## Background

Quality-control laboratories run liquid chromatographs day and night. They own the instruments, service them with their own staff and pay for every repair. They need a vial autosampler: a bench module that takes capped vials one at a time, draws a measured volume and injects it into the pump's stream.

## Goals

- Hold and serve 100 vials of 2 mL, 11.6 mm across and 32 mm high with cap. The handler is rated for a 15 g vial.
- Inject at 600 bar.
- Draw any volume up to 90 µL, in steps of 0.1 µL or finer.
- Bring any vial to the sampling point within 8 s, and switch the sample into the stream within 0.2 s.
- Let the laboratory change every wetted wear part from the front, with other modules still stacked on top.
- Keep hold of a vial through a power failure.
- Catch leaks and raise an alarm. Normal waste must not raise one.
- Works cost under 1,800 euros.

## Constraints

- 4,000 a year for five years.
- At most 400 mm wide, 490 mm deep and 225 mm high with doors shut, and 16 kg, so that one person can lift it.
- A 15 kg module may stand on top, on feet 276 mm apart across and 376 mm front to back.
- Liquid connections are 1/16 inch capillary with 10-32 coned fittings.
- Mains 100 to 240 V, 200 W; IEC 61010-1.
- Splashes of acetonitrile, methanol and dilute acid are normal.
- Opening the door must stop all motion, and no sharp moving part may be within easy reach.
- The maker is a medium-sized instrument firm with its own machine shop, sheet-metal shop and assembly hall. Regular suppliers cover casting, forging, moulding, extrusion, printing, plating, springs and electronics.

## Design

## A hundred vials inside 400 mm

I first settle where the vials stand. A carousel needs about 13.6 mm of rim per vial, so a ring of 100 is 433 mm across, over the width limit. A flat tray fits: ten columns 14.4 mm apart, ten pockets each at 16 mm, every other column shifted by half a pitch. That is 146 mm wide and leaves 4.4 mm between vials in a column, room for fingers with 3 mm caps.

Next: does the needle go to the vial, or the vial to the needle? A travelling needle drags its high-pressure capillary over the whole tray. I carry the vial to a fixed station, so the capillary loop only follows a 45 mm needle stroke. The tray goes left, the sampling unit right, the robot's frame behind them and the electronics at the rear.

The robot has X, Z and a turning arm. A Y slide would need 152 mm of travel and rails over the tray. An 85 mm arm, pivoted at the tray's mid-depth, covers the 76 mm to the first and last rows. X travels 158 mm and Z 45 mm. A carried vial's foot rides at 74 mm, over standing vials that reach 68 mm.

The 8 s target sets the screws. At 80 mm/s a 2 mm lead would ask 4,800 rpm of a motor behind a 2:1 belt; an 8 mm lead asks 1,200. The X motor's 0.1 N m, doubled by the belt, gives 157 N without losses (2π × 0.2 / 0.008), and I count on 50 N. About 1 kg moves, and reaching speed in 0.1 s takes under 1 N plus friction. Z lifts about 0.5 kg, or 5 N, with the same drive. The arm's 0.05 N m motor works through 2:1 and 5:1, and I count on 0.33 N m where about 0.01 N m accelerates the arm. X and Z run on 8 mm rods in polymer bushes, with ball bearings for the screws.

The finger motor sits on the Z arm and drives a shaft through the hollow theta gear, then planets of 2.6:1, a link and two geared jaws. This keeps a motor and its wires off the arm, but the finger motor must turn along whenever the arm does. A tension spring shuts the jaws with 44 mN m. Shared by two jaws with a 17 mm lever, that is 1.3 N a side without current, against 0.15 N of vial weight.

## Holding 600 bar in three places

A fixed loop filled by a low-pressure syringe is cheaper, but every volume range wants its own loop. I put a metering piston in the stream instead. At 3.175 mm across and 12.7 mm stroke it draws 100.5 µL and feels 475 N at 600 bar. A 6.35 mm piston would feel 1,900 N and meter four times as coarsely. A 1 mm ball screw behind a 3:1 belt moves 0.013 µL per full step of a 1.8 degree motor. The return spring adds 33 N, so 508 N stands against the 700 N I count on, and two 608 bearings carry it.

The needle seals in a 60 degree cone. Over a 0.9 mm circle 600 bar lifts it with 38 N. The seat floats on a spring that gives 58 N when seated and 49 to 75 N over its 3 mm. Sleeves stop the needle arm 2 mm past the seated place. I estimate that the needle buckles at 105 N, still to be tested.

A six-port rotary valve switches the stream. Disc springs press its rotor on a 6 mm land with 2,000 N. Less the grooves, 24.7 mm² remain, so 81 MPa seals against 60. I estimate 0.8 to 1.2 N m of friction. The geared motor gives 0.42 × 3.71 = 1.56 N m at standstill, and the crank and lever multiply that by at least 25/9. I count on 2 N m at speed.

The metering head, the valve's stator, the needle and its seat's body are stainless 316. The rotor seal and needle seat are unfilled PEEK and bought as wear parts, as are the sapphire piston and its PTFE seal.

## What 1,800 euros and 4,000 a year allow

The transport frame carries the X rods and screw between two cheeks. Milled from solid it would start as 233 × 64 × 164 mm, 6.6 kg of aluminium, most of it chips. Over 20,000 pieces even a 40,000 euro die costs 2 euros each, so frame and sampler hood are die-cast in A380 and only their seats, threads and some screw holes are machined.

The outer covers, doors and safety cover are flame-retardant PBT, moulded with walls of 2.2 to 2.5 mm and draft. The X slide, Z arm and needle arm are PBT-GF30, which takes up little water, so their reamed seats keep their size; polyamide would move more. Planets, ring gear, pulleys and jaws are moulded acetal. The theta gear is brass, because the finger shaft runs in its bore. The case is 1 mm galvanised steel, folded and earthed; the sampling unit's frame is 2 mm stainless, since it stands where liquid drips. Bent sheet needs no dedicated tool.

The leak pan is polypropylene with a sloped floor. Leaks gather in a sump, where the sensor hangs 3.9 mm below the rim of a separate well. Waste falls into that well and leaves by the spout.

## Wires that move, and the way in

One ribbon serves the transport, another the sampling unit. Flat flex rolls in a 12 mm radius loop for X and an 8 mm one for Z, clamped at both ends. The other leads lie still, but for the power lamp's, which follows its button by 2.5 mm.

Case, supply, foam and main board go in first, then the sampling unit as a tested whole on two pins, then tray base and covers, and the transport on two more pins. For service the front cover pulls off. Two M5 screws free the metering head with piston and seal, three M4 bolts the valve's stator. Two small screws and the loop's fitting at the metering head free the needle with its loop, once the safety cover is off.

## Against the brief

Vials: met. The tray holds 100, and the arm reaches every pocket, with 0.8 mm to spare at the left end of the X travel and 1.8 mm at its right. For that the turning axis sits 18 mm left of the Z screw. At 12 mm, four pockets in the middle of the ninth column would lie up to 5.2 mm beyond the same travel.

Pressure of 600 bar: to be tested. The ball screw's thrust ends on a retaining ring in the drive housing, and the head's own screws close the force there. Left to the frame's 2 mm rear wall, between screws 42 mm apart, it would put about 200 MPa on a simple strip, close to the yield of 304. The ring's groove has a shoulder of 35 mm² and sees about 14 MPa (508 / 35).

Volume: to be tested. The stroke gives 100.5 µL in 0.013 µL steps, but the spring's last 16 N must always overcome the seal.

Fetch time: about 5 s without ramps, to be tested. Switching: 60 degrees at 430 degrees a second is 0.14 s, to be tested under load.

Wear parts from the front: to be tested. The round seat body stands at most 3.5 mm out of its cup and must be held there while its gland is turned. Grip without power: met at rest, as 1.3 N a side holds 0.15 N from a friction coefficient of 0.06 up, and rubber has several times that; in mid-swing, when the finger motor must turn along, to be tested. Leak alarm: to be tested, also that waste at full flow stays in its well.

Size: met at 350 × 438 × 203 mm over doors, screw heads and stacking pegs, against 400 × 490 × 225. Mass: not shown. The 14.5 kg I plan with is less than a tenth under 16, so the parts have to be added up and the first module weighed. Module on top: to be tested. The cover's ribs stand on the steel lid, but no foot stands over a rib, and the front feet stand 68 mm ahead of the lid's first left tab. Ribs under the feet and a tab nearer to them must be worked out.

Connections: met by the fittings at the valve and the metering head, missed at the needle's seat, whose capillary is brazed. That capillary and the one from valve to metering head are drawn 1 mm across and must become 1/16 inch. Needle and loop are one tube, 1/16 inch with a 0.4 mm bore, which spares a swaged union between them. May the seat keep its brazed capillary, which has such a fitting at the valve? If not, a 10-32 port has to be worked out for the floating seat body, which the model doesn't have. Mains: met by a supply for 100 to 240 V. Power: to be measured at the inlet. Motors at 5.8 A and 24 V, 15 W of logic and 2 W for the fan make 156 W before the supply's own losses. IEC 61010-1: to be tested. Door: two Hall sensors make the controller stop the step pulses, and a cover and a sprung flap shield the needle; to be tested. Whether one fault in the controller can keep a motor running is still to be analysed. Solvents: to be tested. Smoked polycarbonate doors would let staff see the tray but suffer from acetonitrile, as PC-ABS covers would, and I expect both to fail. So doors, safety cover and outer covers are flame-retardant PBT, which hides the tray and shrinks more in the mould. Whether covers this large stay flat in it, and stand the splashes, must still be shown. Cost: not costed; parts and labour must be summed against the 1,800 euros before release.

I accept two more weaknesses and must mend a third. Valve passages are 0.4 mm, and finer ones would spread the sample less. Gear play leaves 0.17 mm at the vial. The needle drive can push 400 N at its peak, so a needle that meets something hard will bend. Until the needle touches its seat, the controller must run its motor on so little current that it stalls well below 105 N, which isn't in the model yet and is to be tested; from there the sleeves keep the load to 75 N.

Your answer on the seat's capillary holds up the release, and so do the sum of the costs and the proof that the PBT covers stay flat and stand the splashes.

design.py (build123d, millimetres) builds the pieces and their assembly, and ends with product, the parts list, where each made piece names the folder of its shop programs. Its other words: bodies: what moves as one, the first standing still; joins: how the copies of a body hold; joints: a tree, each at 0 in the pose drawn; stops: copies that meet at the end of a range; loops: pins that close a linkage; couples: gears, screws, belts and cables; followers: pushed along until they touch; springs: their two ends; cables: drawn only; order: each copy with the way it comes from, and how far; show: about six seconds of the product at work; seat: steadied by a rider; yearly: how many are made in a year; spec: the ratings, loads, sizes and flows of such a product; drives: what moves each axis; tools: tool points with their payload. Part 1 of 5:

FILE: design.py
"""Vial autosampler for liquid chromatography, 600 bar: an X, Z and theta robot with a three-finger gripper, a needle drive, a metering piston and a six-port valve."""
import functools
import math

from build123d import *

# Case parts and frames share one datum: the middle of the plinth's front edge, on the bench.

# ---- Case
CASE_X, CORE_X, DEPTH, HEIGHT = 172.5, 162.5, 420, 201  # half widths over the side panels and over the plinth
WALL, DRAFT, LEAST_DRAFT = 2.5, 1, 0.6
FOOT_H, PLINTH_TOP, PANEL_TOP, COVER_RIM = 2, 17, 184.5, 185
PANEL_RIM, PANEL_FRONT, FACE_Y, FACE_RIM = 162.7, 1.5, -10, 1
RECESS_R, RECESS_DEPTH = 76.5, 33
BAND_LOW, BAND_TOP, WINDOW_TOP, WINDOW_END, JAMB_X = 50, 152, 155, 190, -9
FEET = [(x, y) for x in (-138, 138) for y in (22, 398)]
STACK_PEGS = [(-140, 411), (140, 411)]
NAME_PLATE = (-149, -77, 186, 199)
STATUS_LAMP = (144, 194.5)
COVER_TABS, COVER_TAB_W, COVER_TAB_LOW = (-72, 72), 8, 182  # they hang from the top cover's front rim, before the lid's edge
VENT_PITCH, VENT_W, TALL_VENT_TOP = 8, 4, 14.5
SPOUT, SPOUT_D, SPOUT_BORE, SPOUT_END, HOSE_POST, HOSE_END = (38, 9.5), 7.4, 4.6, 14, (84, 20), (84, 18.5)
PAN_LEFT, PAN_REAR, PAN_WALL, PAN_SLOPE, SPLASH, RIM_SLOTS = -1, 70, 1.6, 2.5, (62, 148, 24), (93, 140)
SUMP, SUMP_D, WELL, WELL_D, WEIR = (52, 36), 12, (SPOUT[0], 31), 10, 10.5  # leaks gather in the sump; waste falls into the well, which empties through the spout
BUTTON_X, BUTTON_Z, BUTTON_W, BUTTON_H, BUTTON_TRAVEL = -138.3, 10, 19, 7.6, 2.5
SWITCH_Y, SWITCH_LEAD_HOLE, LAMP_LEAD_HOLE, LEAD_HOLE_D = 300, (-114, 303), (STATUS_LAMP[0], 30), 14
LEAK_SENSOR, LEAK_SENSOR_SIZE, LEAK_SCREW = (*SUMP, 6.6), (8, 6, 8), (SUMP[0] + 9, SUMP[1], 13.6)  # it hangs in the sump, 4 under the weir
HOOK_T, HOOK_W, HOOK_BARB, HOOK_RETURN = 1.6, 8, 0.8, 45
TOP_HOOKS = [(-1, 44), (-1, 350), (1, 130), (1, 350)]
TOP_HOOK_X, TOP_HOOK_Z = 160.9, 172
FRONT_HOOKS = [(-1, 170), (1, 45), (1, 147)]
FRONT_HOOK_X, FRONT_HOOK_Y = 169.9, 13
FRONT_PEGS, PEG_X, PEG = (58, 156), 166.3, (2.4, 5)  # they draw the right panel up to its hooks
COMB, COMB_PITCH, COMB_RIB, COMB_X, COMB_Z, COMB_FRONT = 7, 3.4, 1.6, -167.2, FRONT_HOOKS[0][1], -4  # capillaries leave on the left between these ribs
PILOT, SMALL_PILOT, CLEAR_M3, CLINCH_M3 = 2.3, 1.75, 3.4, 4.2  # holes for 2.9 and 2.2 tapping screws, for M3 to pass, and for its clinch nut

# ---- Doors
DOOR_X, DOOR_END, DOOR_LOW, DOOR_TOP, DOOR_EDGE_Y, DOOR_CROWN_Y, DOOR_WALL = -177, -10, 51, 153, -4, -15, 2.3
HINGE, HINGE_SEAT, EAR_T, DOOR_SWING = (-168.5, 16), 3, 3.5, 120
DOOR_MAGNETS = [(-16.5, 82), (-16.5, 122)]  # for the Hall sensors
CATCH, CATCH_Y, KEEPER_SCREWS = (-16.5, 102), 3.6, (1, 13)  # a third magnet holds the door on a steel keeper
HANDLE_RIBS, DOOR_SLITS, DOOR_MID = 14, 7.5, (DOOR_LOW + DOOR_TOP) / 2  # ribs behind the handle and slits in the door's end, so far over and under its middle
STRIP_SCREWS, DOOR_SCREWS, STRIP_SCREW_Z = (46, 176), (80, 140), 24.3
WINDOW_SCREWS = [(34, 148), (176, 148)]  # they hold the side door's top on the steel case, from inside

# ---- Steel case
SHEET, STEEL_X, STEEL_FRONT, STEEL_REAR, LID_Z = 1, 162, 45, 419, 184
FLOOR = PLINTH_TOP + SHEET
PLINTH_SCREWS, BULKHEAD_SCREWS = [(60, 404), (120, 235), (8, 84), (110, 84)], [(x, 280) for x in (-150, 0, 150)]
LEFT_SCREWS = [(24, 170), (150, 170), (215, 40), (395, 40), (395, 165)]
RIGHT_SCREWS = [(60, 40), (85, 165), (395, 40), (395, 165)]
LID_TABS = [(-1, 90), (-1, 170), (1, 56), (1, 255)]
LID_TAB_X, LID_SCREW_Z = 154, 176
LID_REAR_SCREWS = (-110, 110)
FRAME_SCREWS = [(x, 230) for x in (-106, -8, 60)]
SAMPLER_SCREWS = [(152, 100), (10, 191), (75, 191)]
LOCATING_D, CLINCH_PIN = 4, 4.5  # pins and pegs that locate the units, and the hole of a clinched pin
FRAME_PINS, SAMPLER_PINS, BASE_PEGS = [(-128, 244), (38, 244)], [(140, 88), (52, 188)], [(-100, 56), (-100, 168)]

# ---- Tray: 100 vials of 2 mL
TRAY_LEFT, TRAY_RIGHT, TRAY_REAR, TRAY_LOW, TRAY_DECK, POCKET_FLOOR = -164, -18, 181, 28, 56, 36
POCKET_D, POCKET_CLEAR, COLUMN_PITCH, ROW_PITCH, FIRST_POCKET = 12.7, 12, 14.4, 16, (-156, 28)  # at the mouth, and at the floor between the four ribs that centre each vial
POCKETS = [(FIRST_POCKET[0] + c * COLUMN_PITCH, FIRST_POCKET[1] + (r - c % 2 / 2) * ROW_PITCH) for c in range(10) for r in range(10)]
GRIP_NOTCH = (-87.5, 18, 40)
BASE_X, BASE_FLOOR, TRAY_WALL = -164.5, 20.5, 2
TRAY_GUIDES, GUIDE_RIB, TRAY_LEAD_IN = (44, 162), (2, 14, 31), (3, 8)  # the tray's right skirt runs between these ribs and the base's wall
BASE_SCREWS = [(x, y) for x in (-120, -36) for y in (56, 168)]
CODE_BOARD, CODE_BOARD_AT, CODE_HOLES, CODE_PLUG = (124, 20), (-92, 186.3, 40), [(-57, -6), (57, -6)], (40, -5.5)

# ---- Electronics bay
BAY_FRONT, BAY_X, BOARD_Z, BOARD_T = 288, 158.5, 110, 1.6
BAY_REAR, FOAM_DENSITY = STEEL_REAR - SHEET, 0.00007  # g a cubic mm
SUPPLY_X, SUPPLY = -50, (200, 100, 45)
SUPPLY_SCREWS, INLET, EARTH = [(-85, 30), (85, 30)], (-55, 24, 28, 20), (59, 40)
FAN_AT, FAN, FAN_T, FAN_HOLES = (110, 60), 80, 25, 71.5  # 80 mm fan frame
MAIN_BOARD, FOAM_PEGS, AIR_DUCT = (250, 120), [(-20, 300), (130, 312)], (130, 152, 357, 390)
PORTS = [(-95, 17, 15), (-72, 17, 15), (-20, 32, 14), (30, 32, 14)]  # x, width, height: two RJ45 and two D-sub 9
MAIN_BOARD_Y, RIBBONS, SUPPLY_PLUG, FAN_PLUG = BAY_REAR - 0.5 - MAIN_BOARD[1] / 2, [(-25, -50), (72, -50)], (112, 22), (112, 6)
MOUNTING_BLOCK = (8, 12, 9)  # width, height, and the height of its rear screw
BOARD_BLOCKS = [(u, BAY_REAR - MOUNTING_BLOCK[0] / 2 - MAIN_BOARD_Y) for u in (-110, 100)]
HUB_BOARD, HUB_BOARD_AT, HUB_HOLES = (104, 46), (156, 232, 152), [(-48, -19), (48, -19), (-48, 19), (48, 19)]
HUB_RIBBON, MOTOR_PLUGS = (0, -9), [(-30 + 20 * k, 6) for k in range(4)]
SENSOR_PLUGS = [(u, 16) for u in (-37, -25.5, -15, -3.5, 8, 18.5, 33)]  # each assembly that comes out by itself has its own plug
TRANSPORT_BOARD_AT, RIBBON_WINDOW = (RIBBONS[0][0], 264, 156), (RIBBONS[0][0] - 45, RIBBONS[0][0] + 45, 116, 132)

# ---- Drive parts shared by all axes
ROD_D, BUSH_D, BUSH_L, NUT_D, NUT_L, COLLAR = 8, 10, 8, 14, 18, 1  # bushes, lead nuts and bearings all have a 1 mm flange
STUB_D, STUB_FLAT, SEAT_D = 5, 4.5, 16  # motor shafts and screw ends; seat of an F625 bearing
BELT_PITCH, BELT_W, BELT_BACK, PITCH_LINE = 2, 6, 0.76, 0.254  # GT2
SMALL, LARGE, LARGEST = 16, 32, 48  # pulley teeth
PULLEY_HUB, PULLEY_W, PULLEY_L, PUSH_RING, TAKE_UP = 1.5, 6.5, 7.8, 10, 0.8  # each motor slides by the take-up either way, to tension its belt
NEMA14, NEMA14_HOLES, NEMA17, NEMA17_HOLES, MOTOR_PILOT, MOTOR_BOSS = 35, 26, 42, 31, 22, 2  # NEMA faces
MOTOR_SHAFT = 13  # all six belt motors are ordered with this length
MODULE, BACKLASH, THETA_BACKLASH = 0.5, 0.08, 0.02
PRESS, BEARING_PRESS, REAM_STOCK, BUSH_OVERSIZE = 0.03, 0.015, 0.3, 0.08  # polymer bushes and nuts are bought oversize
SLIP, LEAD_IN = 0.02, 0.3  # a rod's play in a seat that it passes through; the chamfer of a reamed seat
FAST_LEAD, NEEDLE_LEAD, PISTON_LEAD = 8, 2, 1
SLIDE_BELT, GRIP_BELT, THETA_BELT, SAMPLER_BELT = 140, 122, 180, 200

THETA_X, THETA_Y, THETA_POSE, ARM_REACH = -81.5, 96, 225, 85
X_RANGE, Z_RANGE, THETA_RANGE, FINGER_RANGE = (-45, 113), (-44.5, 0.5), (-110, 190), (-6, 24)
FRAME_X, FRAME_FRONT, FRAME_WALL_Y, FRAME_REAR, FRAME_TOP, CHEEK, FRAME_FLOOR, FRAME_FOOT = (-144, 85), 208, 269, 272, 182, 6, 4.5, 4
X_RODS, X_SCREW, X_MOTOR_ANGLE, PLATE_T = [(221, 172), (221, 66)], (221, 148), -50, 1.5
X_PLATE_SCREWS, ROD_BOSS, BEARING_BOSS, X_ROD_SCREWS = [(250, 138), (250, 88)], 2, 1, (FRAME_X[0] + 1.5, FRAME_X[1] - 1.5)
SLIDE_X, SLIDE_BASE, SLIDE_LUG, Z_MOTOR_SEAT = (-11, 47), (51, 55), (164, 168), 53.5  # x from the theta axis, which sits so far left that the arm reaches every pocket
Z_RODS_Y, Z_RODS_X, Z_SCREW_X, Z_LEAD_HOLE = 201, (-2, 38), 18, (36, 128)
LIFT_LOW, LIFT_MID, LIFT_TOP, GUIDE_LOW, GUIDE_TOP, Z_NUT_LOW = 137, 145, 161.5, 100.7, 162.3, 138
LIFT_BOSS, LIFT_SCREWS = (140.5, 148.5), [(-13.7, -13.7), (38, 40), (-19, 80), (38, 84)]
THETA_BORE, THETA_SEAT, PINION_SEAT = 17, 26, 13  # F6803 and F695 bearings
HOME_R, HOME_MARK, GRIP_SENSOR = 17.3, 2.5, (-15.3, 152.5)  # where the home sensors of theta and fingers sit
DECK_LEAD_HOLE, WEB_LEAD_HOLE, SENSOR_WAY = (-15.5, 62), (-17, 16), 6  # a sensor's head passes through its lead's holes
BELT_WINDOWS = [(-30, -18, 14, 50), (37, 49, 48, 76)]  # a hook leads each belt over its motor's pulley through these
THETA_TEETH, PINION_TEETH, PINION_ANGLE, THETA_MOTOR_ANGLE, TOP_PULLEY_Z = 80, 16, 27, 101.5, 161
ARM_TOP, ARM_SEAM, ARM_LOW, ARM_WALL = 136, 133, 123, 1.6
HUB_R, HEAD_HALF, HEAD_FROM, NOSE = 14, 16.5, 50, 75
SUN_TEETH, PLANET_TEETH, RING_TEETH, JAW_TEETH = 15, 12, 39, 20
GEAR_LOW, GEAR_TOP, LINK_LOW, CRANK_R, LINK_PIN = 129, 132.8, 125.4, 6.5, 2.5
JAW_U, JAW_V, ARM_SCREWS = 68, JAW_TEETH * MODULE / 2, [(24, -6), (56, -11.5)]
VIAL_D, VIAL_H, FINGER_D, FINGER_TIP, CAP_D, CAP_H = 11.6, 32, 2.5, 101.5, 3, 6.5
CAP_FLOOR, CAP_NOSE, FINGER_L = 1.5, (1.4, 2), GEAR_TOP - FINGER_TIP  # the cap's nose tapers to the first size over the second
FINGER_END, FINGER_KNURL, KNURL = 1.6, 7, 0.1  # the cap sits on a thinner end; a knurl stands so much over its hole
FINGERS_OPEN = 3.5  # so far open, they pass 0.5 from their own vial and from its neighbours in a full tray
CAP_SQUEEZE, FINGER_ANGLES = 0.15, {"double": (55, 125), "single": (270,)}  # round the vial
THETA_GEAR_W, THETA_HUB_TOP, SHAFT_END = 3, TOP_PULLEY_Z - PULLEY_L - 0.1 - ARM_TOP, TOP_PULLEY_Z + 1.4 - ARM_TOP
CLIP_Z = LIFT_BOSS[1] + COLLAR - ARM_TOP  # both shafts are measured from the gripper arm's top
THETA_GROOVE, PINION_GROOVE = (16.2, CLIP_Z, 1.1), (3.2, CLIP_Z, 0.65)  # DIN 471 17 and DIN 6799 3.2
FLAT_FROM = THETA_HUB_TOP + 0.1
JAWS = [(JAW_U, JAW_V), (JAW_U, -JAW_V)]
JAW_SPRING_D, JAW_SPRING_WIRE, JAW_SPRING_FITTED, JAW_SPRING_FREE, JAW_SPRING_Z = 3.8, 0.6, 27, 21, 126.8  # it shuts the jaws with 44 mN m, so they keep the vial without current; the motor opens them
SPRING_PIN, JAW_TAIL, SPRING_HEADING = 2.6, (10, 162), 15  # the single jaw's tail, its length and angle; the spring's way from its post to that
FLEX_W, FLEX_T, FLEX_CLIP, FLEX_SCREWS, CLIP_SEAT = 9.4, 0.5, (19, 5, 1.6), (-7, 7), (21, 7)  # the moving flex has a clip at each end of its two loops
X_LOOP_Y, X_LOOP_LOW, X_LOOP_R, X_LOOP_CLIPS = 241, 97, 12, (-21, 26.5)  # it rolls on a shelf of the frame; x of the frame's clip, and of the slide's from the theta axis
X_LOOP_TOP, X_SHELF = X_LOOP_LOW + 2 * X_LOOP_R, (-76, 68)
Z_LOOP_X, Z_LOOP_Y, Z_LOOP_CLIPS = 56.5, (184.5, 201), (154, 168)  # it hangs beside the Z arm; faces and heights of the deck's clip and the slide's

THICK, SAMPLER_X, VALVE_WALL, METER_WALL, VALVE_MOTOR_WALL = 2, (-3, 158), 72, 172, 95  # sheet, and the front faces of its walls
SAMPLER_FLOOR = FLOOR + THICK
HOOD_TOP, HOOD_EARS, TOWER_SCREWS = 68, [(14, 178.5), (70, 178.5), (92, 110)], [(66, 86), (82, 104), (26, 104)]
HOOD_PEGS, TOWER_PEGS = [(92, 98), (58, 178.5)], [(36, 92), (78, 92)]
NEEDLE, NEEDLE_D, NEEDLE_TIP, NEEDLE_BEND_Z, NEEDLE_TRAVEL, NEEDLE_HEADING = (12, 53), 1.6, 48, 125, 45, -53
SEAT_SHELF, SEAT_TOP, SEAT_HEAD, SEAT_STEM, SEAT_FLOOR = 42, 52, 6.5, 27, (28, 29.5)  # the top is where the needle holds it
SEAT_RISE, OVERTRAVEL = 1, 2  # the seat follows the needle up by the first; the needle's drive meets its stop the second below the seated place
SEAT_SPRING_D, SEAT_SPRING_WIRE, SEAT_SPRING_FITTED, SEAT_SPRING_FREE = 6.8, 1.1, SEAT_TOP - SEAT_HEAD - SEAT_FLOOR[1], 22.7
BELT_GUARD_W, BELT_GUARD_TOP, BELT_GUARD_SCREWS = 28, 183.2, [(93, 99), (102.5, 63)]
STAY = (104, 123)  # ties the needle tower to the metering drive
TOWER_X, TOWER_FRONT, TOWER_TOP = (30, 85), 35, 170
NEEDLE_SCREW_X, NEEDLE_RODS_X, NEEDLE_MOTOR_ANGLE = 56, (38, 74), 34
CARRIAGE_LOW, CARRIAGE_MID, CARRIAGE_TOP, NEEDLE_NUT_TOP = 98, 115, 121.8, 119.5
CLAMP_SCREWS = [(NEEDLE[0] + side * 3.8, CARRIAGE_MID) for side in (-1, 1)]
GUARD_X, GUARD_FRONT, GUARD_WALL, GUARD_SCREW, FLAP_SCREW, GUARD_PEG = (-6, 24), 5, 2.2, (36, 96), (36, 78), 8
SHELF_SCREW, GUSSET, GUSSET_SPAN = (49, 160), 2, 13  # the guard's second fixing; a gusset stands on each side of both
TOWER_FACE_SCREWS = [FLAP_SCREW, GUARD_SCREW, SHELF_SCREW]
FLAP_Z, FLAP_RADII, FLAP_ARC = (54, 99), (2.9, 4.7), (220, 345)
FLAP_HINGE, FLAP_SWING, FLAP_KNUCKLE, FLAP_FORK, FLAP_TAIL, FLAP_HORN = (3, 38.5), 50, (71.6, 83.6), ((68, 71.5), (87, 90)), 4.5, (10, 88)
FUNNEL, FUNNEL_SEAT, SHELF_Z = (34, 12.5), 10, 177
VALVE, VALVE_D, VALVE_FACE, VALVE_SWING = (40, 43), 35, 46, 60
BOLT_R, BOLT_ANGLES, MOUNT_ANGLES, ROTOR_PIN_R = 14, (30, 150, 270), (90, 210, 330), 4.5
PORT_R, PORT_TILT, PORT_THREAD, PORT_PITCH, PORT_DRILL = 2, 30, 4.83, 0.794, 4.05  # 10-32 UNF coned ports for 1/16 inch tube
PORT_DEPTHS, TUBE_D, CONE_D, CONE_ANGLE = (4.2, 5.4, 10), 1.6, 3.4, 40  # depths of thread, drilled hole and tube seat; the ferrule seals in the cone
CONE_FROM = PORT_DEPTHS[1] + 0.3 * (PORT_DRILL - CONE_D)
CONE_TO = CONE_FROM + (CONE_D - TUBE_D) / 2 / math.tan(math.radians(CONE_ANGLE / 2))
VALVE_BORE, GROOVE_W, GROOVE_ANGLE, HEAD_BORE = 0.4, 0.5, 60, 0.8
GROOVE_DEPTH = GROOVE_W / 2 / math.tan(math.radians(GROOVE_ANGLE / 2))
VALVE_CRANK, VALVE_OFFSET, LEVER_Y, LEVER_T, LEVER_TAIL = 9, 16, 77, 3, 14
MICROSWITCHES, SWITCH_HOLES, SWITCH_TRAVEL = [(28, VALVE[1] + side * 16) for side in (-1, 1)], 6.5, 0.6
VALVE_BRACKET_SCREWS, LEAK_LEAD_HOLE = [(x, y) for x in (29, 79) for y in (104, 115)], (100, 33)
GEARBOX_D, GEARBOX_L, GEARBOX_HOLES, OUTPUT_D, OUTPUT_FLAT = 36, 27, 14 * math.sqrt(2), 8, 7  # the valve's geared motor: four M3 on a circle of 28
METER, HEAD_D, HEAD_FRONT, HEAD_REAR, BLOCK_W, BLOCK_HOLES = (119, 108), 32, 44, 68, 53, 42
HOUSING_FRONT, METER_MOTOR_ANGLE, PISTON_D, PISTON_STROKE, PISTON_TIP = 108, -74.5, 3.175, 12.7, 47
OUTLET_Y, INLET_Y, PUSHER_D, PUSHER_PIN_Y = 50, 57.5, 20, 115
HOOD_BOX, HOOD_STEP, HOOD_CROWN = (SAMPLER_X[0], 88, VALVE_WALL + 4.5, 174), 138, 76
HOLDER_W, HOLDER_H, HOLDER_T = 14, 12, 5.5
NEEDLE_BEND, NEEDLE_LEG, NEEDLE_WALL = 4, 22, 0.6
TIP_D, SLIM_D, TIP_ANGLE = 0.6, 1, 60  # the point and its seat have the same cone
TIP_SLOPE = 0.5 / math.tan(math.radians(TIP_ANGLE / 2))
NEEDLE_POINT = [(TIP_D / 2, 0), (SLIM_D / 2, (SLIM_D - TIP_D) * TIP_SLOPE), (SLIM_D / 2, 31), (NEEDLE_D / 2 + 0.01, 34)]  # ground thin only as deep as a vial
INSERT_D, INSERT_POCKET, INSERT_LAND, INSERT_BORE, INSERT_CONE = 5.45, (5.5, 5.5), (1.8, 0.2), 0.4, 0.9  # diameter and depth of its pocket, and of the land under it
GLAND_D, GLAND_PITCH, GLAND_H, GLAND_KEY, GLAND_MOUTH = 6, 0.5, 2.7, 2.5, 4
SEAT_GROOVE = (3.2, SEAT_FLOOR[0] - SEAT_RISE - 0.65 - SEAT_TOP, 0.65)
STATOR_T, STATOR_FOOT, STATOR_CROWN = 8.5, 10.4, 5.5
LAND_D, LAND_H, VALVE_SPRINGS = 6, 0.4, 5.65  # the springs put 2000 N on the land, which seals with 80 MPa and takes 0.8 to 1.2 N m to turn
RING_BORE, RING_FRONT, RING_REAR, RING_SPIGOT = 16.05, 2.4, -10, (21, 1.5)  # the stator's pilot and the shaft share the ring's bore; its spigot centres it in the body
STACK_DOWEL, DOWEL_D, DOWEL_L = (0, BOLT_R), 3, 18  # it stands out of both faces of the ring, and clocks stator and body
STATOR_H = STATOR_T + (STATOR_FOOT - STATOR_CROWN) * math.tan(math.radians(PORT_TILT))
SHAFT_FLATS, NUT_THREAD_L, NUT_KEYS = 6, 10, [(-6.3, 0), (6.3, 0)]
CRANK_HOLES = [((-12.5, 0, 4), (1, 0, 0), 2.5, 12, 3, 11)]
HEAD_L, FLANGE_T, CHAMBER_D, CHAMBER_L = HEAD_REAR - HEAD_FRONT, 6, 3.4, 21.5
SEAL_D, SEAL_L, SEAL_HEEL, SEAL_MOUTH, SEAL_RAMP = 6.35, 3, 4, 6.9, 20  # the gland of a 1/8 x 1/4 inch seal; its lead-in starts wider than the free lips
SUPPORT_D, SUPPORT_L, SUPPORT_BORE, GUIDE_RING, ADAPTER_BORE = 18, 6, 3.3, (6, 4), 15
GUTTER_D, GUTTER_L, WEEP_D, DRAIN_Z, DRIP_TUBE = 12, 2.5, 1.2, 2.2, (2.5, 10, 4)  # what passes the seal weeps into the gutter, and drips into the leak pan from a bonded tube: across, long, sunk
ADAPTER_SCREWS = [(side * 18, side * 11) for side in (-1, 1)]  # they keep head and adapter together off the drive
PISTON_SENSOR, SENSOR_PIT = (5, HOUSING_FRONT - PUSHER_PIN_Y), (11, 10, 4)  # the sensor stands on the pit's wall, and looks across it at the pusher's pin
ADAPTER_L, HOUSING_L = HOUSING_FRONT - HEAD_REAR, METER_WALL - HOUSING_FRONT
PUSHER_L, PUSHER_NOSE = 31.8, 5.3
PUSHER_FRONT = HOUSING_FRONT + 0.3
STAY_HOLE = ((STAY[0] - METER[0], HEAD_D / 2, HOUSING_FRONT - STAY[1]), (0, -1, 0), 3.3, 12, 4, 10.5)
HOUSING_SLOT = [(0, HOUSING_FRONT - PUSHER_PIN_Y + 1), (0, HOUSING_FRONT - PUSHER_PIN_Y - PISTON_STROKE - 1)]
SPRING_D, SPRING_WIRE, SPRING_FITTED, SPRING_FREE = 13, 1.2, 22, 46
BEARING_RING, RING_COLLAR = (18.5, 23, 1), (27, 2.8)  # DIN 472 22, in a collar of the drive housing that passes the frame's wall


# ---------------------------------------------------------------- Sketches and features
def rect(u0, u1, v0, v1, r=0):
    with BuildSketch() as sketch:
        with Locations(((u0 + u1) / 2, (v0 + v1) / 2)):
            RectangleRounded(abs(u1 - u0), abs(v1 - v0), r) if r else Rectangle(abs(u1 - u0), abs(v1 - v0))
    return sketch.sketch


def rects(centres, w, h, r=0):
    with BuildSketch() as sketch:
        with Locations(*centres):
            RectangleRounded(w, h, r) if r else Rectangle(w, h)
    return sketch.sketch


def discs(centres, d):
    with BuildSketch() as sketch:
        with Locations(*centres):
            Circle(d / 2)
    return sketch.sketch


def disc(d, u=0, v=0):
    return discs([(u, v)], d)


def slot(a, b, w):
    with BuildSketch() as sketch:
        SlotCenterPoint(((a[0] + b[0]) / 2, (a[1] + b[1]) / 2), b, w)
    return sketch.sketch


def poly(*corners):
    """A polygon; a corner (u, v, r) is rounded."""
    with BuildSketch() as sketch:
        with BuildLine():
            Polyline(*[c[:2] for c in corners], close=True)
        make_face()
        for c in corners:
            if len(c) == 3:
                fillet(sketch.vertices().sort_by_distance((c[0], c[1], 0))[0], c[2])
    return sketch.sketch


def inset(outline, by):
    with BuildSketch() as sketch:
        add(outline)
        offset(amount=-by, kind=Kind.INTERSECTION)
    return sketch.sketch


def polar(r, angle, centre=(0, 0)):
    return centre[0] + r * math.cos(math.radians(angle)), centre[1] + r * math.sin(math.radians(angle))


def square(pitch, centre=(0, 0)):
    return [(centre[0] + i * pitch / 2, centre[1] + j * pitch / 2) for i in (-1, 1) for j in (-1, 1)]


def prism(axis, start, end, outline, draft=0):
    """An outline, drawn in the other two of x, y and z, extruded from start to end along the axis. It narrows by the draft on its way."""
    plane = {"x": Plane.YZ.offset(start), "y": Plane.XZ.offset(-start), "z": Plane.XY.offset(start)}[axis]
    way = Vector(*[end - start if a == axis else 0 for a in "xyz"])
    solids = [Solid.extrude(plane * face, way) for face in outline.faces()]
    if draft:
        neutral = Plane(plane.origin, z_dir=way)
        solids = [s.draft([f for f in s.faces() if abs(f.normal_at().dot(neutral.z_dir)) < 0.5], neutral, draft) for s in solids]
    return solids


def pad(axis, start, end, outline, draft=0):
    add(prism(axis, start, end, outline, draft))


def pocket(axis, start, end, outline, draft=0):
    add(prism(axis, start, end, outline, draft), mode=Mode.SUBTRACT)


def trim(axis, start, end, outline):
    add(prism(axis, start, end, outline), mode=Mode.INTERSECT)


def fold(axis, start, end, corner, du, dv, t):
    """A square bend in sheet of thickness t, inside radius t. Its legs leave the outer corner toward du and dv."""
    u, v = corner[0] + 2 * t * du, corner[1] + 2 * t * dv
    pad(axis, start, end, (disc(4 * t, u, v) - disc(2 * t, u, v)) & rect(u, u - 3 * t * du, v, v - 3 * t * dv))


def rim_at(part, axis, level):
    """The outer edges of the flat faces that lie at this level."""
    k = "xyz".index(axis)
    faces = [f for f in part.faces().filter_by(GeomType.PLANE) if abs(tuple(f.normal_at())[k]) > 0.9999 and abs(tuple(f.center())[k] - level) < 0.001]
    return [edge for f in faces for edge in f.outer_wire().edges()]


def at(x, y, z, way="+z", spin=0):
    """A place whose own z points this way."""
    turn = {"+z": (0, 0, 0), "-z": (180, 0, 0), "+x": (0, 90, 0), "-x": (0, -90, 0), "+y": (-90, 0, 0), "-y": (90, 0, 0)}[way]
    return Pos(x, y, z) * Rot(*turn) * Rot(0, 0, spin)


def stepped(start, *steps, edge=0.3, inside=False):
    """A turned contour (r, z) from steps (diameter, end), chamfered at both ends."""
    points, z = [], start
    for d, end in steps:
        points += [(d / 2, z), (d / 2, end)]
        z = end
    if not edge:
        return points
    (r0, z0), (r1, z1), lead = points[0], points[-1], edge if inside else -edge
    return [(r0 + lead, z0), (r0, z0 + edge), *points[1:-1], (r1, z1 - edge), (r1 + lead, z1)]


def spigot(d, start, end):
    """The contour of a pilot, from its chamfered end to its shoulder."""
    return [(d / 2 - LEAD_IN, start), (d / 2, start + LEAD_IN), (d / 2, end)]


def spin(outside, inside=None):
    """Revolves the section between an outer and an inner contour about z."""
    inside = inside or [(0, outside[0][1]), (0, outside[-1][1])]
    revolve(Plane.XZ * poly(*outside, *inside[::-1]), Axis.Z)


def drill(holes):
    """Drilled holes (mouth, direction, diameter, depth[, thread, its depth]); each ends in the drill's point."""
    for mouth, along, d, depth, *thread in holes:
        mouth_r = thread[0] / 2 if thread else d / 2
        section = [(0, -0.5), (mouth_r, -0.5), *([(mouth_r, thread[1]), (d / 2, thread[1])] if thread else []), (d / 2, depth), (0, depth + 0.3 * d)]
        place = Plane(mouth, z_dir=along).location
        add(place * Solid.revolve((Plane.XZ * poly(*section)).face(), 360, Axis.Z), mode=Mode.SUBTRACT)


def lead_ins(seats):
    """Chamfers the mouths of seats (mouth, direction, diameter, depth)."""
    for mouth, along, d, _ in seats:
        add(Solid.make_cone(d / 2 + LEAD_IN + 0.2, d / 2 - 0.2, LEAD_IN + 0.4, Plane(mouth, z_dir=along).offset(-0.2)), mode=Mode.SUBTRACT)


def locating(pins, d=LOCATING_D + 0.1):
    """A hole for the first pin, and for the second a slot that points at it."""
    (u0, v0), (u1, v1) = pins
    angle = math.degrees(math.atan2(v1 - v0, u1 - u0))
    return disc(d, u0, v0) + slot(polar(-0.5, angle, pins[1]), polar(0.5, angle, pins[1]), d)


def gear(teeth, phase=0, backlash=BACKLASH, addendum=1, dedendum=1.25):
    """Involute teeth of 20 degrees; one stands on +x, turned by phase."""
    pitch, pressure = teeth * MODULE / 2, math.radians(20)
    base, tip, root = pitch * math.cos(pressure), pitch + addendum * MODULE, pitch - dedendum * MODULE
    involute = lambda a: math.tan(a) - a
    half = lambda r: math.degrees((math.pi * MODULE / 2 - backlash) / (2 * pitch) + involute(pressure) - involute(math.acos(min(base / r, 1))))
    foot, edges = max(root, base), []
    for k in range(teeth):
        middle = phase + k * 360 / teeth
        rise, fall = ([polar(r, middle + side * half(r)) for r in (root, foot, (foot + tip) / 2, tip)] for side in (-1, 1))
        edges += [Edge.make_three_point_arc(*rise[1:]), Edge.make_line(rise[3], fall[3]), Edge.make_three_point_arc(*fall[:0:-1]),
                  Edge.make_line(fall[0], polar(root, middle + 360 / teeth - half(root)))]
        if foot > root:
            edges += [Edge.make_line(*rise[:2]), Edge.make_line(*fall[:2])]
    return Sketch([Face(Wire(edges))])


def d_shape(d=STUB_D, across=STUB_FLAT):
    return disc(d) & rect(-d, across - d / 2, -d, d)


def motor_slots(centre, holes, angle):
    """The face of a motor that slides along its belt."""
    places = [(centre, MOTOR_PILOT + 0.2), *[(c, CLEAR_M3) for c in square(holes, centre)]]
    return Sketch() + [slot(polar(-TAKE_UP, angle, c), polar(TAKE_UP, angle, c), w) for c, w in places]


def pulley_r(teeth):
    return teeth * BELT_PITCH / (2 * math.pi) - PITCH_LINE


def centres(belt, teeth):
    """How far a belt of this length sets a motor's pulley from a larger one."""
    free = belt - (SMALL + teeth) * BELT_PITCH / 2
    return (free + math.sqrt(free ** 2 - 8 * (pulley_r(teeth) - pulley_r(SMALL)) ** 2)) / 4


X_MOTOR = polar(centres(SLIDE_BELT, LARGE), X_MOTOR_ANGLE, X_SCREW)
Z_MOTOR = (Z_SCREW_X, Z_RODS_Y + centres(SLIDE_BELT, LARGE))
PINION = polar((THETA_TEETH + PINION_TEETH) * MODULE / 2, PINION_ANGLE)
THETA_MOTOR = polar(centres(THETA_BELT, LARGE), THETA_MOTOR_ANGLE, PINION)
GRIP_MOTOR = (0, centres(GRIP_BELT, LARGE))
TAIL_PIN = polar(*JAW_TAIL, JAWS[1])
SPRING_POST = polar(-JAW_SPRING_FITTED - SPRING_PIN, SPRING_HEADING, TAIL_PIN)
PLANETS = [polar((SUN_TEETH + PLANET_TEETH) * MODULE / 2, a) for a in (0, 120, 240)]
HUB_SCREWS = [(-u, -v) for u, v in PLANETS]
NEEDLE_MOTOR = polar(centres(SAMPLER_BELT, LARGE), NEEDLE_MOTOR_ANGLE, (NEEDLE_SCREW_X, NEEDLE[1]))
METER_MOTOR = polar(centres(SAMPLER_BELT, LARGEST), METER_MOTOR_ANGLE, METER)
VALVE_MOTOR = (VALVE[0] + VALVE_OFFSET, VALVE[1])
SLIDER_R = polar(VALVE_OFFSET, VALVE_SWING / 2)[0] + math.sqrt(VALVE_CRANK ** 2 - polar(VALVE_OFFSET, VALVE_SWING / 2)[1] ** 2)
SLIDER = polar(SLIDER_R, -VALVE_SWING / 2, VALVE)
CRANK_POSE = math.degrees(math.atan2(SLIDER[1] - VALVE_MOTOR[1], SLIDER[0] - VALVE_MOTOR[0]))


# ---------------------------------------------------------------- Case
def front_recess(grow=0):
    return disc(2 * (RECESS_R + grow), 0, RECESS_DEPTH - RECESS_R)


def case_plan():
    return rect(-CORE_X, CORE_X, 0, DEPTH, 3) - front_recess()


def tall_vents():
    return rects([(side * (CORE_X - 1), 262 + k * VENT_PITCH) for side in (-1, 1) for k in range(9)], 7, VENT_W)


def short_vents():
    return rects([(side * (CORE_X - 1), 230 + k * VENT_PITCH) for side in (-1, 1) for k in (*range(4), *range(13, 22))], 5, VENT_W)


def button_window():
    return rects([(BUTTON_X, BUTTON_Z)], BUTTON_W + 0.8, BUTTON_H + 0.8)


def spout_notch(play=0):
    """The spout and the tongue over it, seen from the front."""
    half = (SPOUT_D + play) / 2
    return disc(2 * half, *SPOUT) + rect(SPOUT[0] - half, SPOUT[0] + half, SPOUT[1], PLINTH_TOP)


def make_plinth():
    floor, rib, bosses = FOOT_H + WALL, 1.6, PLINTH_SCREWS + BULKHEAD_SCREWS + BASE_SCREWS
    with BuildPart() as p:
        pad("z", PLINTH_TOP, FOOT_H, case_plan(), DRAFT)
        fillet(rim_at(p, "z", FOOT_H), 1)
        pocket("z", PLINTH_TOP, floor, inset(case_plan(), WALL), DRAFT)
        # Fence round the leak pan, and ribs under the steel case
        pad("z", floor, PLINTH_TOP, rect(PAN_LEFT - 2, CORE_X - 1.5, PAN_REAR, PAN_REAR + 2) + rect(PAN_LEFT - 2, PAN_LEFT, RECESS_DEPTH + 1, PAN_REAR + 2), LEAST_DRAFT)
        pad("z", floor, PLINTH_TOP, rects([(15, y) for y in (120, 200, 340)], 270, rib) + rects([(x, 230) for x in (-80, 0, 100)], rib, 300), LEAST_DRAFT)
        pad("z", floor, PLINTH_TOP, discs(bosses, 6.5), LEAST_DRAFT)
        pocket("z", PLINTH_TOP, floor + 2, discs(bosses, PILOT + 0.1), LEAST_DRAFT)
        # Guides of the power rod and seat of its switch
        pad("z", floor, 12, rects([(BUTTON_X + side * 4.7, y) for side in (-1, 1) for y in (60, 240)], 2, 8), LEAST_DRAFT)
        ears = [(BUTTON_X + side * 11, SWITCH_Y + 12) for side in (-1, 1)]
        pad("z", floor, 12, discs(ears, 6), LEAST_DRAFT)
        pocket("z", 12, floor + 0.5, discs(ears, PILOT))
        pocket("y", SPOUT_END, WELL[1], spout_notch(0.3))
        pocket("z", PLINTH_TOP, PLINTH_TOP - 3, rects([(x, WALL) for x in RIM_SLOTS], 8, WALL))
        pocket("z", FOOT_H, TALL_VENT_TOP, tall_vents(), DRAFT)
        pocket("z", PLINTH_TOP, 12.5, short_vents(), DRAFT)
        pocket("y", -1, 4, button_window())
        pocket("y", -1, 0.5, rect(97, 150, 5.5, 14))  # field for the serial label
    return p.part


def pan_plan():
    return rect(PAN_LEFT + 0.2, CORE_X - WALL - 0.3, WALL + 0.3, PAN_REAR - 0.2, 2) - front_recess(WALL + 0.3)


def under_pan_floor(level):
    """All that lies under a shallow funnel whose flat middle, the sump, is at this level."""
    reach = CORE_X
    section = poly((0, 0), (reach, 0), (reach, level + (reach - SUMP_D / 2) * math.tan(math.radians(PAN_SLOPE))), (SUMP_D / 2, level), (0, level))
    return Pos(*SUMP) * Solid.revolve((Plane.XZ * section).face(), 360, Axis.Z)


def pan_room():
    return prism("z", PLINTH_TOP, FOOT_H + WALL, inset(pan_plan(), PAN_WALL), DRAFT)[0] - under_pan_floor(FOOT_H + WALL + PAN_WALL)


def make_leak_pan():
    """Lies in the plinth under all that carries liquid, and holds the drain hose; the steel case keeps it down."""
    low, (x0, x1, splash_top) = FOOT_H + WALL, SPLASH
    post = rects([HOSE_POST], 15.6, 13) - rects([(HOSE_POST[0], HOSE_POST[1] - 2.8)], 10, 13)
    with BuildPart() as tongue:
        pad("y", SPOUT_END, WELL[1], spout_notch())
        trim("z", low, PLINTH_TOP, front_recess(WALL + 1) - front_recess(0.3))
        pad("y", SPOUT_END, WELL[1] - WELL_D / 2, disc(SPOUT_D, *SPOUT))
    with BuildPart() as p:
        pad("z", PLINTH_TOP, low, pan_plan(), DRAFT)
        add(pan_room(), mode=Mode.SUBTRACT)
        pad("z", low + PAN_WALL, 55, post, LEAST_DRAFT)
        pad("z", low + 1, WEIR, (disc(WELL_D + 2 * PAN_WALL, *WELL) - disc(WELL_D, *WELL)) & inset(pan_plan(), 0.8))
        pad("z", low + 1, LEAK_SCREW[2], disc(5, *LEAK_SCREW[:2]), DRAFT)
        pad("z", PLINTH_TOP, splash_top, rect(x0, x1, PAN_REAR - 0.2 - PAN_WALL, PAN_REAR - 0.2), DRAFT)
        add(tongue.part)
        add(prism("z", low, PLINTH_TOP, inset(pan_plan(), PAN_WALL), DRAFT)[0] & under_pan_floor(low), mode=Mode.SUBTRACT)
        pocket("z", LEAK_SCREW[2], low + 2.6, disc(SMALL_PILOT, *LEAK_SCREW[:2]))
        pocket("y", SPOUT_END, WELL[1], disc(SPOUT_BORE, *SPOUT), LEAST_DRAFT)
    return p.part


def hook(face, root, catch, tip):
    """A snap hook seen from its side: (across, along), with its barb outward. The barb's back slopes, so a firm pull frees it."""
    way, back = math.copysign(1, tip - root), face - math.copysign(HOOK_T, face)
    barb, ramp = face + math.copysign(HOOK_BARB, face), HOOK_BARB / math.tan(math.radians(HOOK_RETURN))
    return poly((back, root), (face, root), (face, catch), (barb, catch + way * ramp), (barb, catch + way * (ramp + 0.5)), (face - math.copysign(0.5, face), tip), (back, tip))


def make_top_cover():
    ceiling, rib = HEIGHT - WALL, 1.5
    with BuildPart() as p:
        pad("z", COVER_RIM, HEIGHT, case_plan(), DRAFT)
        fillet(rim_at(p, "z", HEIGHT), 1.5)
        pocket("z", COVER_RIM, ceiling, inset(case_plan(), WALL), DRAFT)
        # Ribs stand on the lid and carry the next module of the stack
        pad("z", ceiling, COVER_RIM, rects([(0, y) for y in (110, 210, 310)], 290, rib) + rects([(x, 225) for x in (-80, 80)], rib, 340), LEAST_DRAFT)
        pad("z", HEIGHT, HEIGHT + 2, discs(STACK_PEGS, 10), 10)
        fillet(rim_at(p, "z", HEIGHT + 2), 1.5)
        pad("z", COVER_RIM, COVER_TAB_LOW, Sketch() + [rect(x - COVER_TAB_W / 2, x + COVER_TAB_W / 2, FACE_RIM + 0.2, WALL) for x in COVER_TABS], DRAFT)
        for side, y in TOP_HOOKS:
            pad("z", ceiling, COVER_RIM, rect(side * (TOP_HOOK_X - HOOK_T - 0.2), side * (CORE_X - 1.5), y - HOOK_W / 2 - 0.2, y + HOOK_W / 2 + 0.2), LEAST_DRAFT)
            pad("y", y - HOOK_W / 2, y + HOOK_W / 2, hook(side * TOP_HOOK_X, COVER_RIM, TOP_HOOK_Z, TOP_HOOK_Z - 4))
            pocket("x", side * (CORE_X + 1), side * TOP_HOOK_X, rect(y - HOOK_W / 2, y + HOOK_W / 2, COVER_RIM - 1, COVER_RIM + 1.5))
        pocket("y", -1, 1, rect(NAME_PLATE[0] - 0.3, NAME_PLATE[1] + 0.3, COVER_RIM - 1, HEIGHT + 1))
        pocket("y", -1, 4, rects([STATUS_LAMP], 10.4, 3.6))
    return p.part


def make_name_plate():
    x0, x1, z0, z1 = NAME_PLATE
    with BuildPart() as p:
        pad("z", 0, 1, rects([(0, 0)], x1 - x0, z1 - z0 + 1.5, 0.5))
    return p.part


def panel_hook_room(side):
    """The front cover's hooks pass the panel's front wall here; on the left, the comb stands beside the way."""
    inward = -COMB_X + 0.2 if side < 0 else PANEL_RIM - 1
    return Sketch() + [rect(side * inward, side * (CASE_X - WALL), z - HOOK_W / 2 - 0.4, z + HOOK_W / 2 + 0.4) for s, z in FRONT_HOOKS if s == side]


def pegs():
    return rects([(PEG_X, z) for z in FRONT_PEGS], *PEG)


def side_panel(side, outline, screws):
    inner = CASE_X - WALL
    with BuildPart() as p:
        pad("x", side * PANEL_RIM, side * CASE_X, outline, DRAFT)
        fillet(rim_at(p, "x", side * CASE_X), 0.8)
        pocket("x", side * PANEL_RIM, side * inner, inset(outline, WALL), DRAFT)
        pad("x", side * inner, side * PANEL_RIM, rects([(y, 100) for y in (240, 320)], 1.5, 150), LEAST_DRAFT)
        pad("x", side * inner, side * STEEL_X, discs(screws, 6.5), LEAST_DRAFT)
        pocket("x", side * STEEL_X, side * inner, discs(screws, PILOT))
        pocket("y", PANEL_FRONT - 1, PANEL_FRONT + WALL + 1, panel_hook_room(side))
        pits = [(FRONT_HOOK_Y + 2.4, z) for s, z in FRONT_HOOKS if s == side]
        pocket("x", side * inner, side * (inner + 0.9), rects(pits, 5, HOOK_W + 0.8))
    return p.part

def make_left_panel():
    outline = poly((PANEL_FRONT, WINDOW_TOP), (WINDOW_END, WINDOW_TOP), (WINDOW_END, PLINTH_TOP), (DEPTH + 1, PLINTH_TOP, 4), (DEPTH + 1, PANEL_TOP, 4), (PANEL_FRONT, PANEL_TOP))
    ribs = [rect(COMB_FRONT, PANEL_FRONT + 1, z - COMB_RIB / 2, z + COMB_RIB / 2) for z in (COMB_Z + (k - COMB // 2) * COMB_PITCH for k in range(COMB))]
    with BuildPart() as p:
        add(side_panel(-1, outline, LEFT_SCREWS))
        pad("x", -PANEL_RIM, COMB_X, Sketch() + ribs, DRAFT)
    return p.part


def make_right_panel():
    scoop, ways = 24, (76, 98, 114, 136)  # capillaries leave the module through a scoop and two round notches
    outline = poly((PANEL_FRONT, PLINTH_TOP), (DEPTH + 1, PLINTH_TOP, 4), (DEPTH + 1, PANEL_TOP, 4), (PANEL_FRONT, PANEL_TOP),
                   (PANEL_FRONT, ways[3]), (scoop, ways[2], 8), (scoop, ways[1], 8), (PANEL_FRONT, ways[0])) - slot((-8, 168), (14, 168), 13) - slot((-8, 28), (6, 28), 8)
    with BuildPart() as p:
        add(side_panel(1, outline, RIGHT_SCREWS))
        pocket("y", PANEL_FRONT - 1, PANEL_FRONT + WALL + 1, pegs())
    return p.part


def make_window_strip():
    rim, outline = -166.7, rect(FACE_Y + 0.5, WINDOW_END - 0.4, 19, 49.5, 1.5)
    screws = [(y, STRIP_SCREW_Z) for y in STRIP_SCREWS]
    with BuildPart() as p:
        pad("x", rim, -CASE_X, outline, DRAFT)
        fillet(rim_at(p, "x", -CASE_X), 0.8)
        pocket("x", rim, WALL - CASE_X, rect(FACE_Y + 2.5, WINDOW_END - 2.4, 21, 47.5), DRAFT)
        pad("x", WALL - CASE_X, BASE_X, discs(screws, 9.4), LEAST_DRAFT)
        pocket("x", -CASE_X, BASE_X - 2.5, discs(screws, 6.2), DRAFT)
        pocket("x", BASE_X - 2.5, BASE_X, discs(screws, 3.2))
        pocket("x", -CASE_X, 0.5 - CASE_X, rect(PANEL_FRONT - 0.6, PANEL_FRONT + 0.4, 18, 51))  # seam in line with the front cover's
    return p.part


def make_front_cover():
    outline = poly((-CASE_X, WINDOW_TOP), (JAMB_X, WINDOW_TOP), (JAMB_X, 18.5), (CASE_X, 18.5, 3), (CASE_X, PANEL_TOP, 3), (-CASE_X, PANEL_TOP, 3))
    ledge = 8
    with BuildPart() as p:
        pad("y", FACE_RIM, FACE_Y, outline, DRAFT)
        fillet(rim_at(p, "y", FACE_Y), 1.5)
        pocket("y", FACE_RIM, FACE_Y + WALL, inset(outline, WALL), DRAFT)
        pad("y", FACE_Y + WALL, FACE_Y + 4, rect(JAMB_X + 1.5, CASE_X - 1.5, BAND_LOW - 2, BAND_TOP + 1.5), DRAFT)
        pocket("y", FACE_Y, FACE_Y + 2, rect(JAMB_X - 1, CASE_X + 1, BAND_LOW - 0.2, BAND_TOP + 0.2))
        pocket("y", FACE_RIM, FACE_Y, rect(JAMB_X - 1, JAMB_X + 3, BAND_LOW - 0.4, BAND_TOP + 0.4), LEAST_DRAFT)
        pocket("y", FACE_Y + 2, FACE_Y + 4, rect(JAMB_X + 3 + ledge, CASE_X - ledge, BAND_LOW + ledge, BAND_TOP - ledge, 4))
        pocket("y", FACE_Y, FACE_Y + 0.4, rects([((JAMB_X + CASE_X) / 2 + 1, z) for z in (BAND_LOW - 2.4, BAND_TOP + 2.4)], CASE_X - JAMB_X + 2, 0.8))
        for side, z in FRONT_HOOKS:
            pad("y", FACE_Y + WALL, FACE_RIM, rect(side * (FRONT_HOOK_X - HOOK_T - 0.2), side * (CASE_X - 1.5), z - HOOK_W / 2 - 0.2, z + HOOK_W / 2 + 0.2), LEAST_DRAFT)
            pad("z", z - HOOK_W / 2, z + HOOK_W / 2, hook(side * FRONT_HOOK_X, FACE_RIM, FRONT_HOOK_Y, FRONT_HOOK_Y + 4))
        pad("y", FACE_Y + WALL, FACE_RIM, rect(HOOK_T - FRONT_HOOK_X, COMB_X - 0.05, COMB_Z - 1, COMB_Z + 1), LEAST_DRAFT)  # the left panel's comb holds the hook in its pit
        pad("y", FACE_Y + WALL, 8, pegs(), LEAST_DRAFT)
        chamfer(rim_at(p, "y", 8), 0.6)
    return p.part


def make_dark_band():
    with BuildPart() as p:
        pad("y", FACE_Y + 2, FACE_Y, rect(JAMB_X, CASE_X - 0.2, BAND_LOW, BAND_TOP), DRAFT)
        pad("y", FACE_Y + 2, FACE_RIM, rect(JAMB_X, JAMB_X + 2, BAND_LOW, BAND_TOP), DRAFT)  # the door's jamb
    return p.part


def door_bulge(within=0):
    """The cylinder that the front door's face lies on, seen from the side."""
    rise, half = DOOR_EDGE_Y - DOOR_CROWN_Y, (DOOR_TOP - DOOR_LOW) / 2
    r = (half ** 2 + rise ** 2) / (2 * rise)
    return disc(2 * (r - within), DOOR_CROWN_Y + r, DOOR_LOW + half)


def door_room():
    with BuildPart() as room:
        pad("y", 0, DOOR_CROWN_Y, rect(DOOR_X + DOOR_WALL, DOOR_END - DOOR_WALL, DOOR_LOW + DOOR_WALL, DOOR_TOP - DOOR_WALL), DRAFT)
        trim("x", DOOR_X, 0, door_bulge(DOOR_WALL))
    return room.part


def door_handle():
    return disc(60, DOOR_END - 19, DOOR_MID) & rect(DOOR_END - 1, 10, DOOR_LOW, DOOR_TOP)


def handle_room():
    """Behind the handle, for the fingertips."""
    with BuildPart() as room:
        pad("y", 0, DOOR_CROWN_Y, rect(DOOR_END - 0.2, 10, DOOR_MID - 26, DOOR_MID + 26))
        trim("x", DOOR_END - 1, 10, door_bulge(DOOR_WALL))
    return room.part


def make_front_door():
    ear_r = 3.5
    with BuildPart() as ears:
        pad("y", 0, HINGE[1] + ear_r + 1, rects([(HINGE[0], z) for z in (DOOR_LOW + EAR_T / 2, DOOR_TOP - EAR_T / 2)], 2 * ear_r + 3, EAR_T), LEAST_DRAFT)
        trim("z", DOOR_LOW, DOOR_TOP, disc(2 * ear_r, *HINGE) + poly((HINGE[0] - ear_r - 1, 0), (HINGE[0] + ear_r + 0.5, 0), (HINGE[0] + ear_r, HINGE[1]), (HINGE[0] - ear_r, HINGE[1])))
    with BuildPart() as p:
        pad("y", FACE_Y - 0.1, DOOR_CROWN_Y - 1, door_handle(), DRAFT)
        add(handle_room(), mode=Mode.SUBTRACT)
        for z in (DOOR_MID - HANDLE_RIBS, DOOR_MID + HANDLE_RIBS):
            pad("z", z - 0.6, z + 0.6, poly((DOOR_END - 1, FACE_Y - 0.1), (DOOR_END + 1, FACE_Y - 0.1), (DOOR_END + 6, FACE_Y - 2.5), (DOOR_END - 1, FACE_Y - 2.5)))
        pad("y", 0, DOOR_CROWN_Y - 1, rect(DOOR_X, DOOR_END, DOOR_LOW, DOOR_TOP, 1.5), DRAFT)
        trim("x", DOOR_X - 1, 10, door_bulge())
        add(door_room(), mode=Mode.SUBTRACT)
        pocket("y", 0, FACE_Y, rects([(DOOR_END - DOOR_WALL / 2, DOOR_MID + side * DOOR_SLITS) for side in (-1, 1)], 2 * DOOR_WALL, 1.4), DRAFT)
        for places, root, face in ((DOOR_MAGNETS, DOOR_CROWN_Y + 3.2, 0), ([CATCH], DOOR_CROWN_Y + 1.5, CATCH_Y)):
            pad("y", root, face, discs(places, 9.6), LEAST_DRAFT)
            pocket("y", face - 3, root + 1.3, discs(places, 4.6), DRAFT)
            pocket("y", face, face - 3, discs(places, 6.1))
        pad("y", DOOR_EDGE_Y + 0.2, 0, rects([(HINGE[0], z) for z in (DOOR_LOW + EAR_T - 1, DOOR_TOP - EAR_T + 1)], 2 * ear_r + 2.4, 2.1), LEAST_DRAFT)
        add(ears.part)
        pocket("z", DOOR_LOW, DOOR_TOP, disc(3.2, *HINGE))
    return p.part


def make_side_door(machined=True):
    front, notch, rear, rim = 7, 27, WINDOW_END + 2, -CASE_X - 0.2
    low, top = DOOR_LOW + EAR_T + 0.1, DOOR_TOP - EAR_T - 0.1  # the front door's ears lie over and under these
    outline = poly((front, low), (notch, low), (notch, BAND_LOW), (rear, BAND_LOW, 2), (rear, DOOR_TOP, 2), (notch, DOOR_TOP), (notch, top), (front, top))
    with BuildPart() as lugs:
        pad("x", DOOR_X + DOOR_WALL, HINGE[0] + 4, rects([(HINGE[1], z) for z in (low + 2.1, top - 2.1)], 9, 4.2), LEAST_DRAFT)
        trim("z", low, top, disc(7, *HINGE) + rect(DOOR_X, HINGE[0], HINGE[1] - 3.5, HINGE[1] + 3.5))
    with BuildPart() as p:
        pad("x", rim, DOOR_X, outline, DRAFT)
        fillet(rim_at(p, "x", DOOR_X), 0.8)
        pocket("x", rim, DOOR_X + DOOR_WALL, rect(front - 1, rear - DOOR_WALL, BAND_LOW + DOOR_WALL, DOOR_TOP - DOOR_WALL), DRAFT)
        add(lugs.part)
        pad("x", DOOR_X + DOOR_WALL - 0.3, rim, rect(PANEL_FRONT, front + 2, low + 0.2, top - 0.2))  # lip behind the front door's edge
        if machined:
            pocket("z", low - 1, top + 1, disc(HINGE_SEAT, *HINGE))
        # Ledges close the window's gaps, and two tongues reach down behind the strip
        pad("x", rim, -167, rect(notch + 1, WINDOW_END - 2, DOOR_TOP - DOOR_WALL, DOOR_TOP), LEAST_DRAFT)
        pad("x", rim, BASE_X, rect(notch + 1, WINDOW_END - 2, BAND_LOW, BAND_LOW + DOOR_WALL), LEAST_DRAFT)
        pocket("z", BAND_LOW, BAND_LOW + DOOR_WALL, poly((BASE_X, notch + 9), (BASE_X - 3, notch), (BASE_X, notch)))  # leads the tray in
        pad("x", DOOR_X + DOOR_WALL, -STEEL_X, discs(WINDOW_SCREWS, 6.5), LEAST_DRAFT)
        pocket("x", -STEEL_X, -STEEL_X - 9, discs(WINDOW_SCREWS, PILOT + 0.1))
        pad("x", BASE_X, BASE_X - 2, rects([(y, 35.5) for y in DOOR_SCREWS], 20, 31, 1))
        pocket("x", BASE_X, BASE_X - 2, discs([(y, STRIP_SCREW_Z) for y in DOOR_SCREWS], 3.2))
    return p.part


def make_door_keeper():
    with BuildPart() as p:
        pad("z", 0, SHEET, rect(CATCH[0] - 4.5, KEEPER_SCREWS[1] + 4.5, -5, 5, 1.5) - discs([(x, 0) for x in KEEPER_SCREWS], 2.4))
    return p.part


def make_power_button():
    """Cap and push rod in one, along y from the plinth's face."""
    low, top, tip = -BUTTON_H / 2, BUTTON_H / 2, SWITCH_Y - 4
    with BuildPart() as p:
        pad("z", low, top, rect(-BUTTON_W / 2, BUTTON_W / 2, -BUTTON_TRAVEL, 10, 0.8), LEAST_DRAFT)
        pocket("z", low, top - 2, rect(-BUTTON_W / 2 + 2, BUTTON_W / 2 - 2, 2 - BUTTON_TRAVEL, 8), LEAST_DRAFT)
        pad("z", low, low + 3.5, rect(-3.2, 3.2, 9, tip - 7), LEAST_DRAFT)
        pad("z", low, top - 0.6, rect(-3.4, 3.4, tip - 8, tip), LEAST_DRAFT)
        pocket("y", tip, tip - 6, disc(3.12))
        pocket("y", -BUTTON_TRAVEL - 1, 0, rects([(0, 0)], 5, 2))
    return p.part
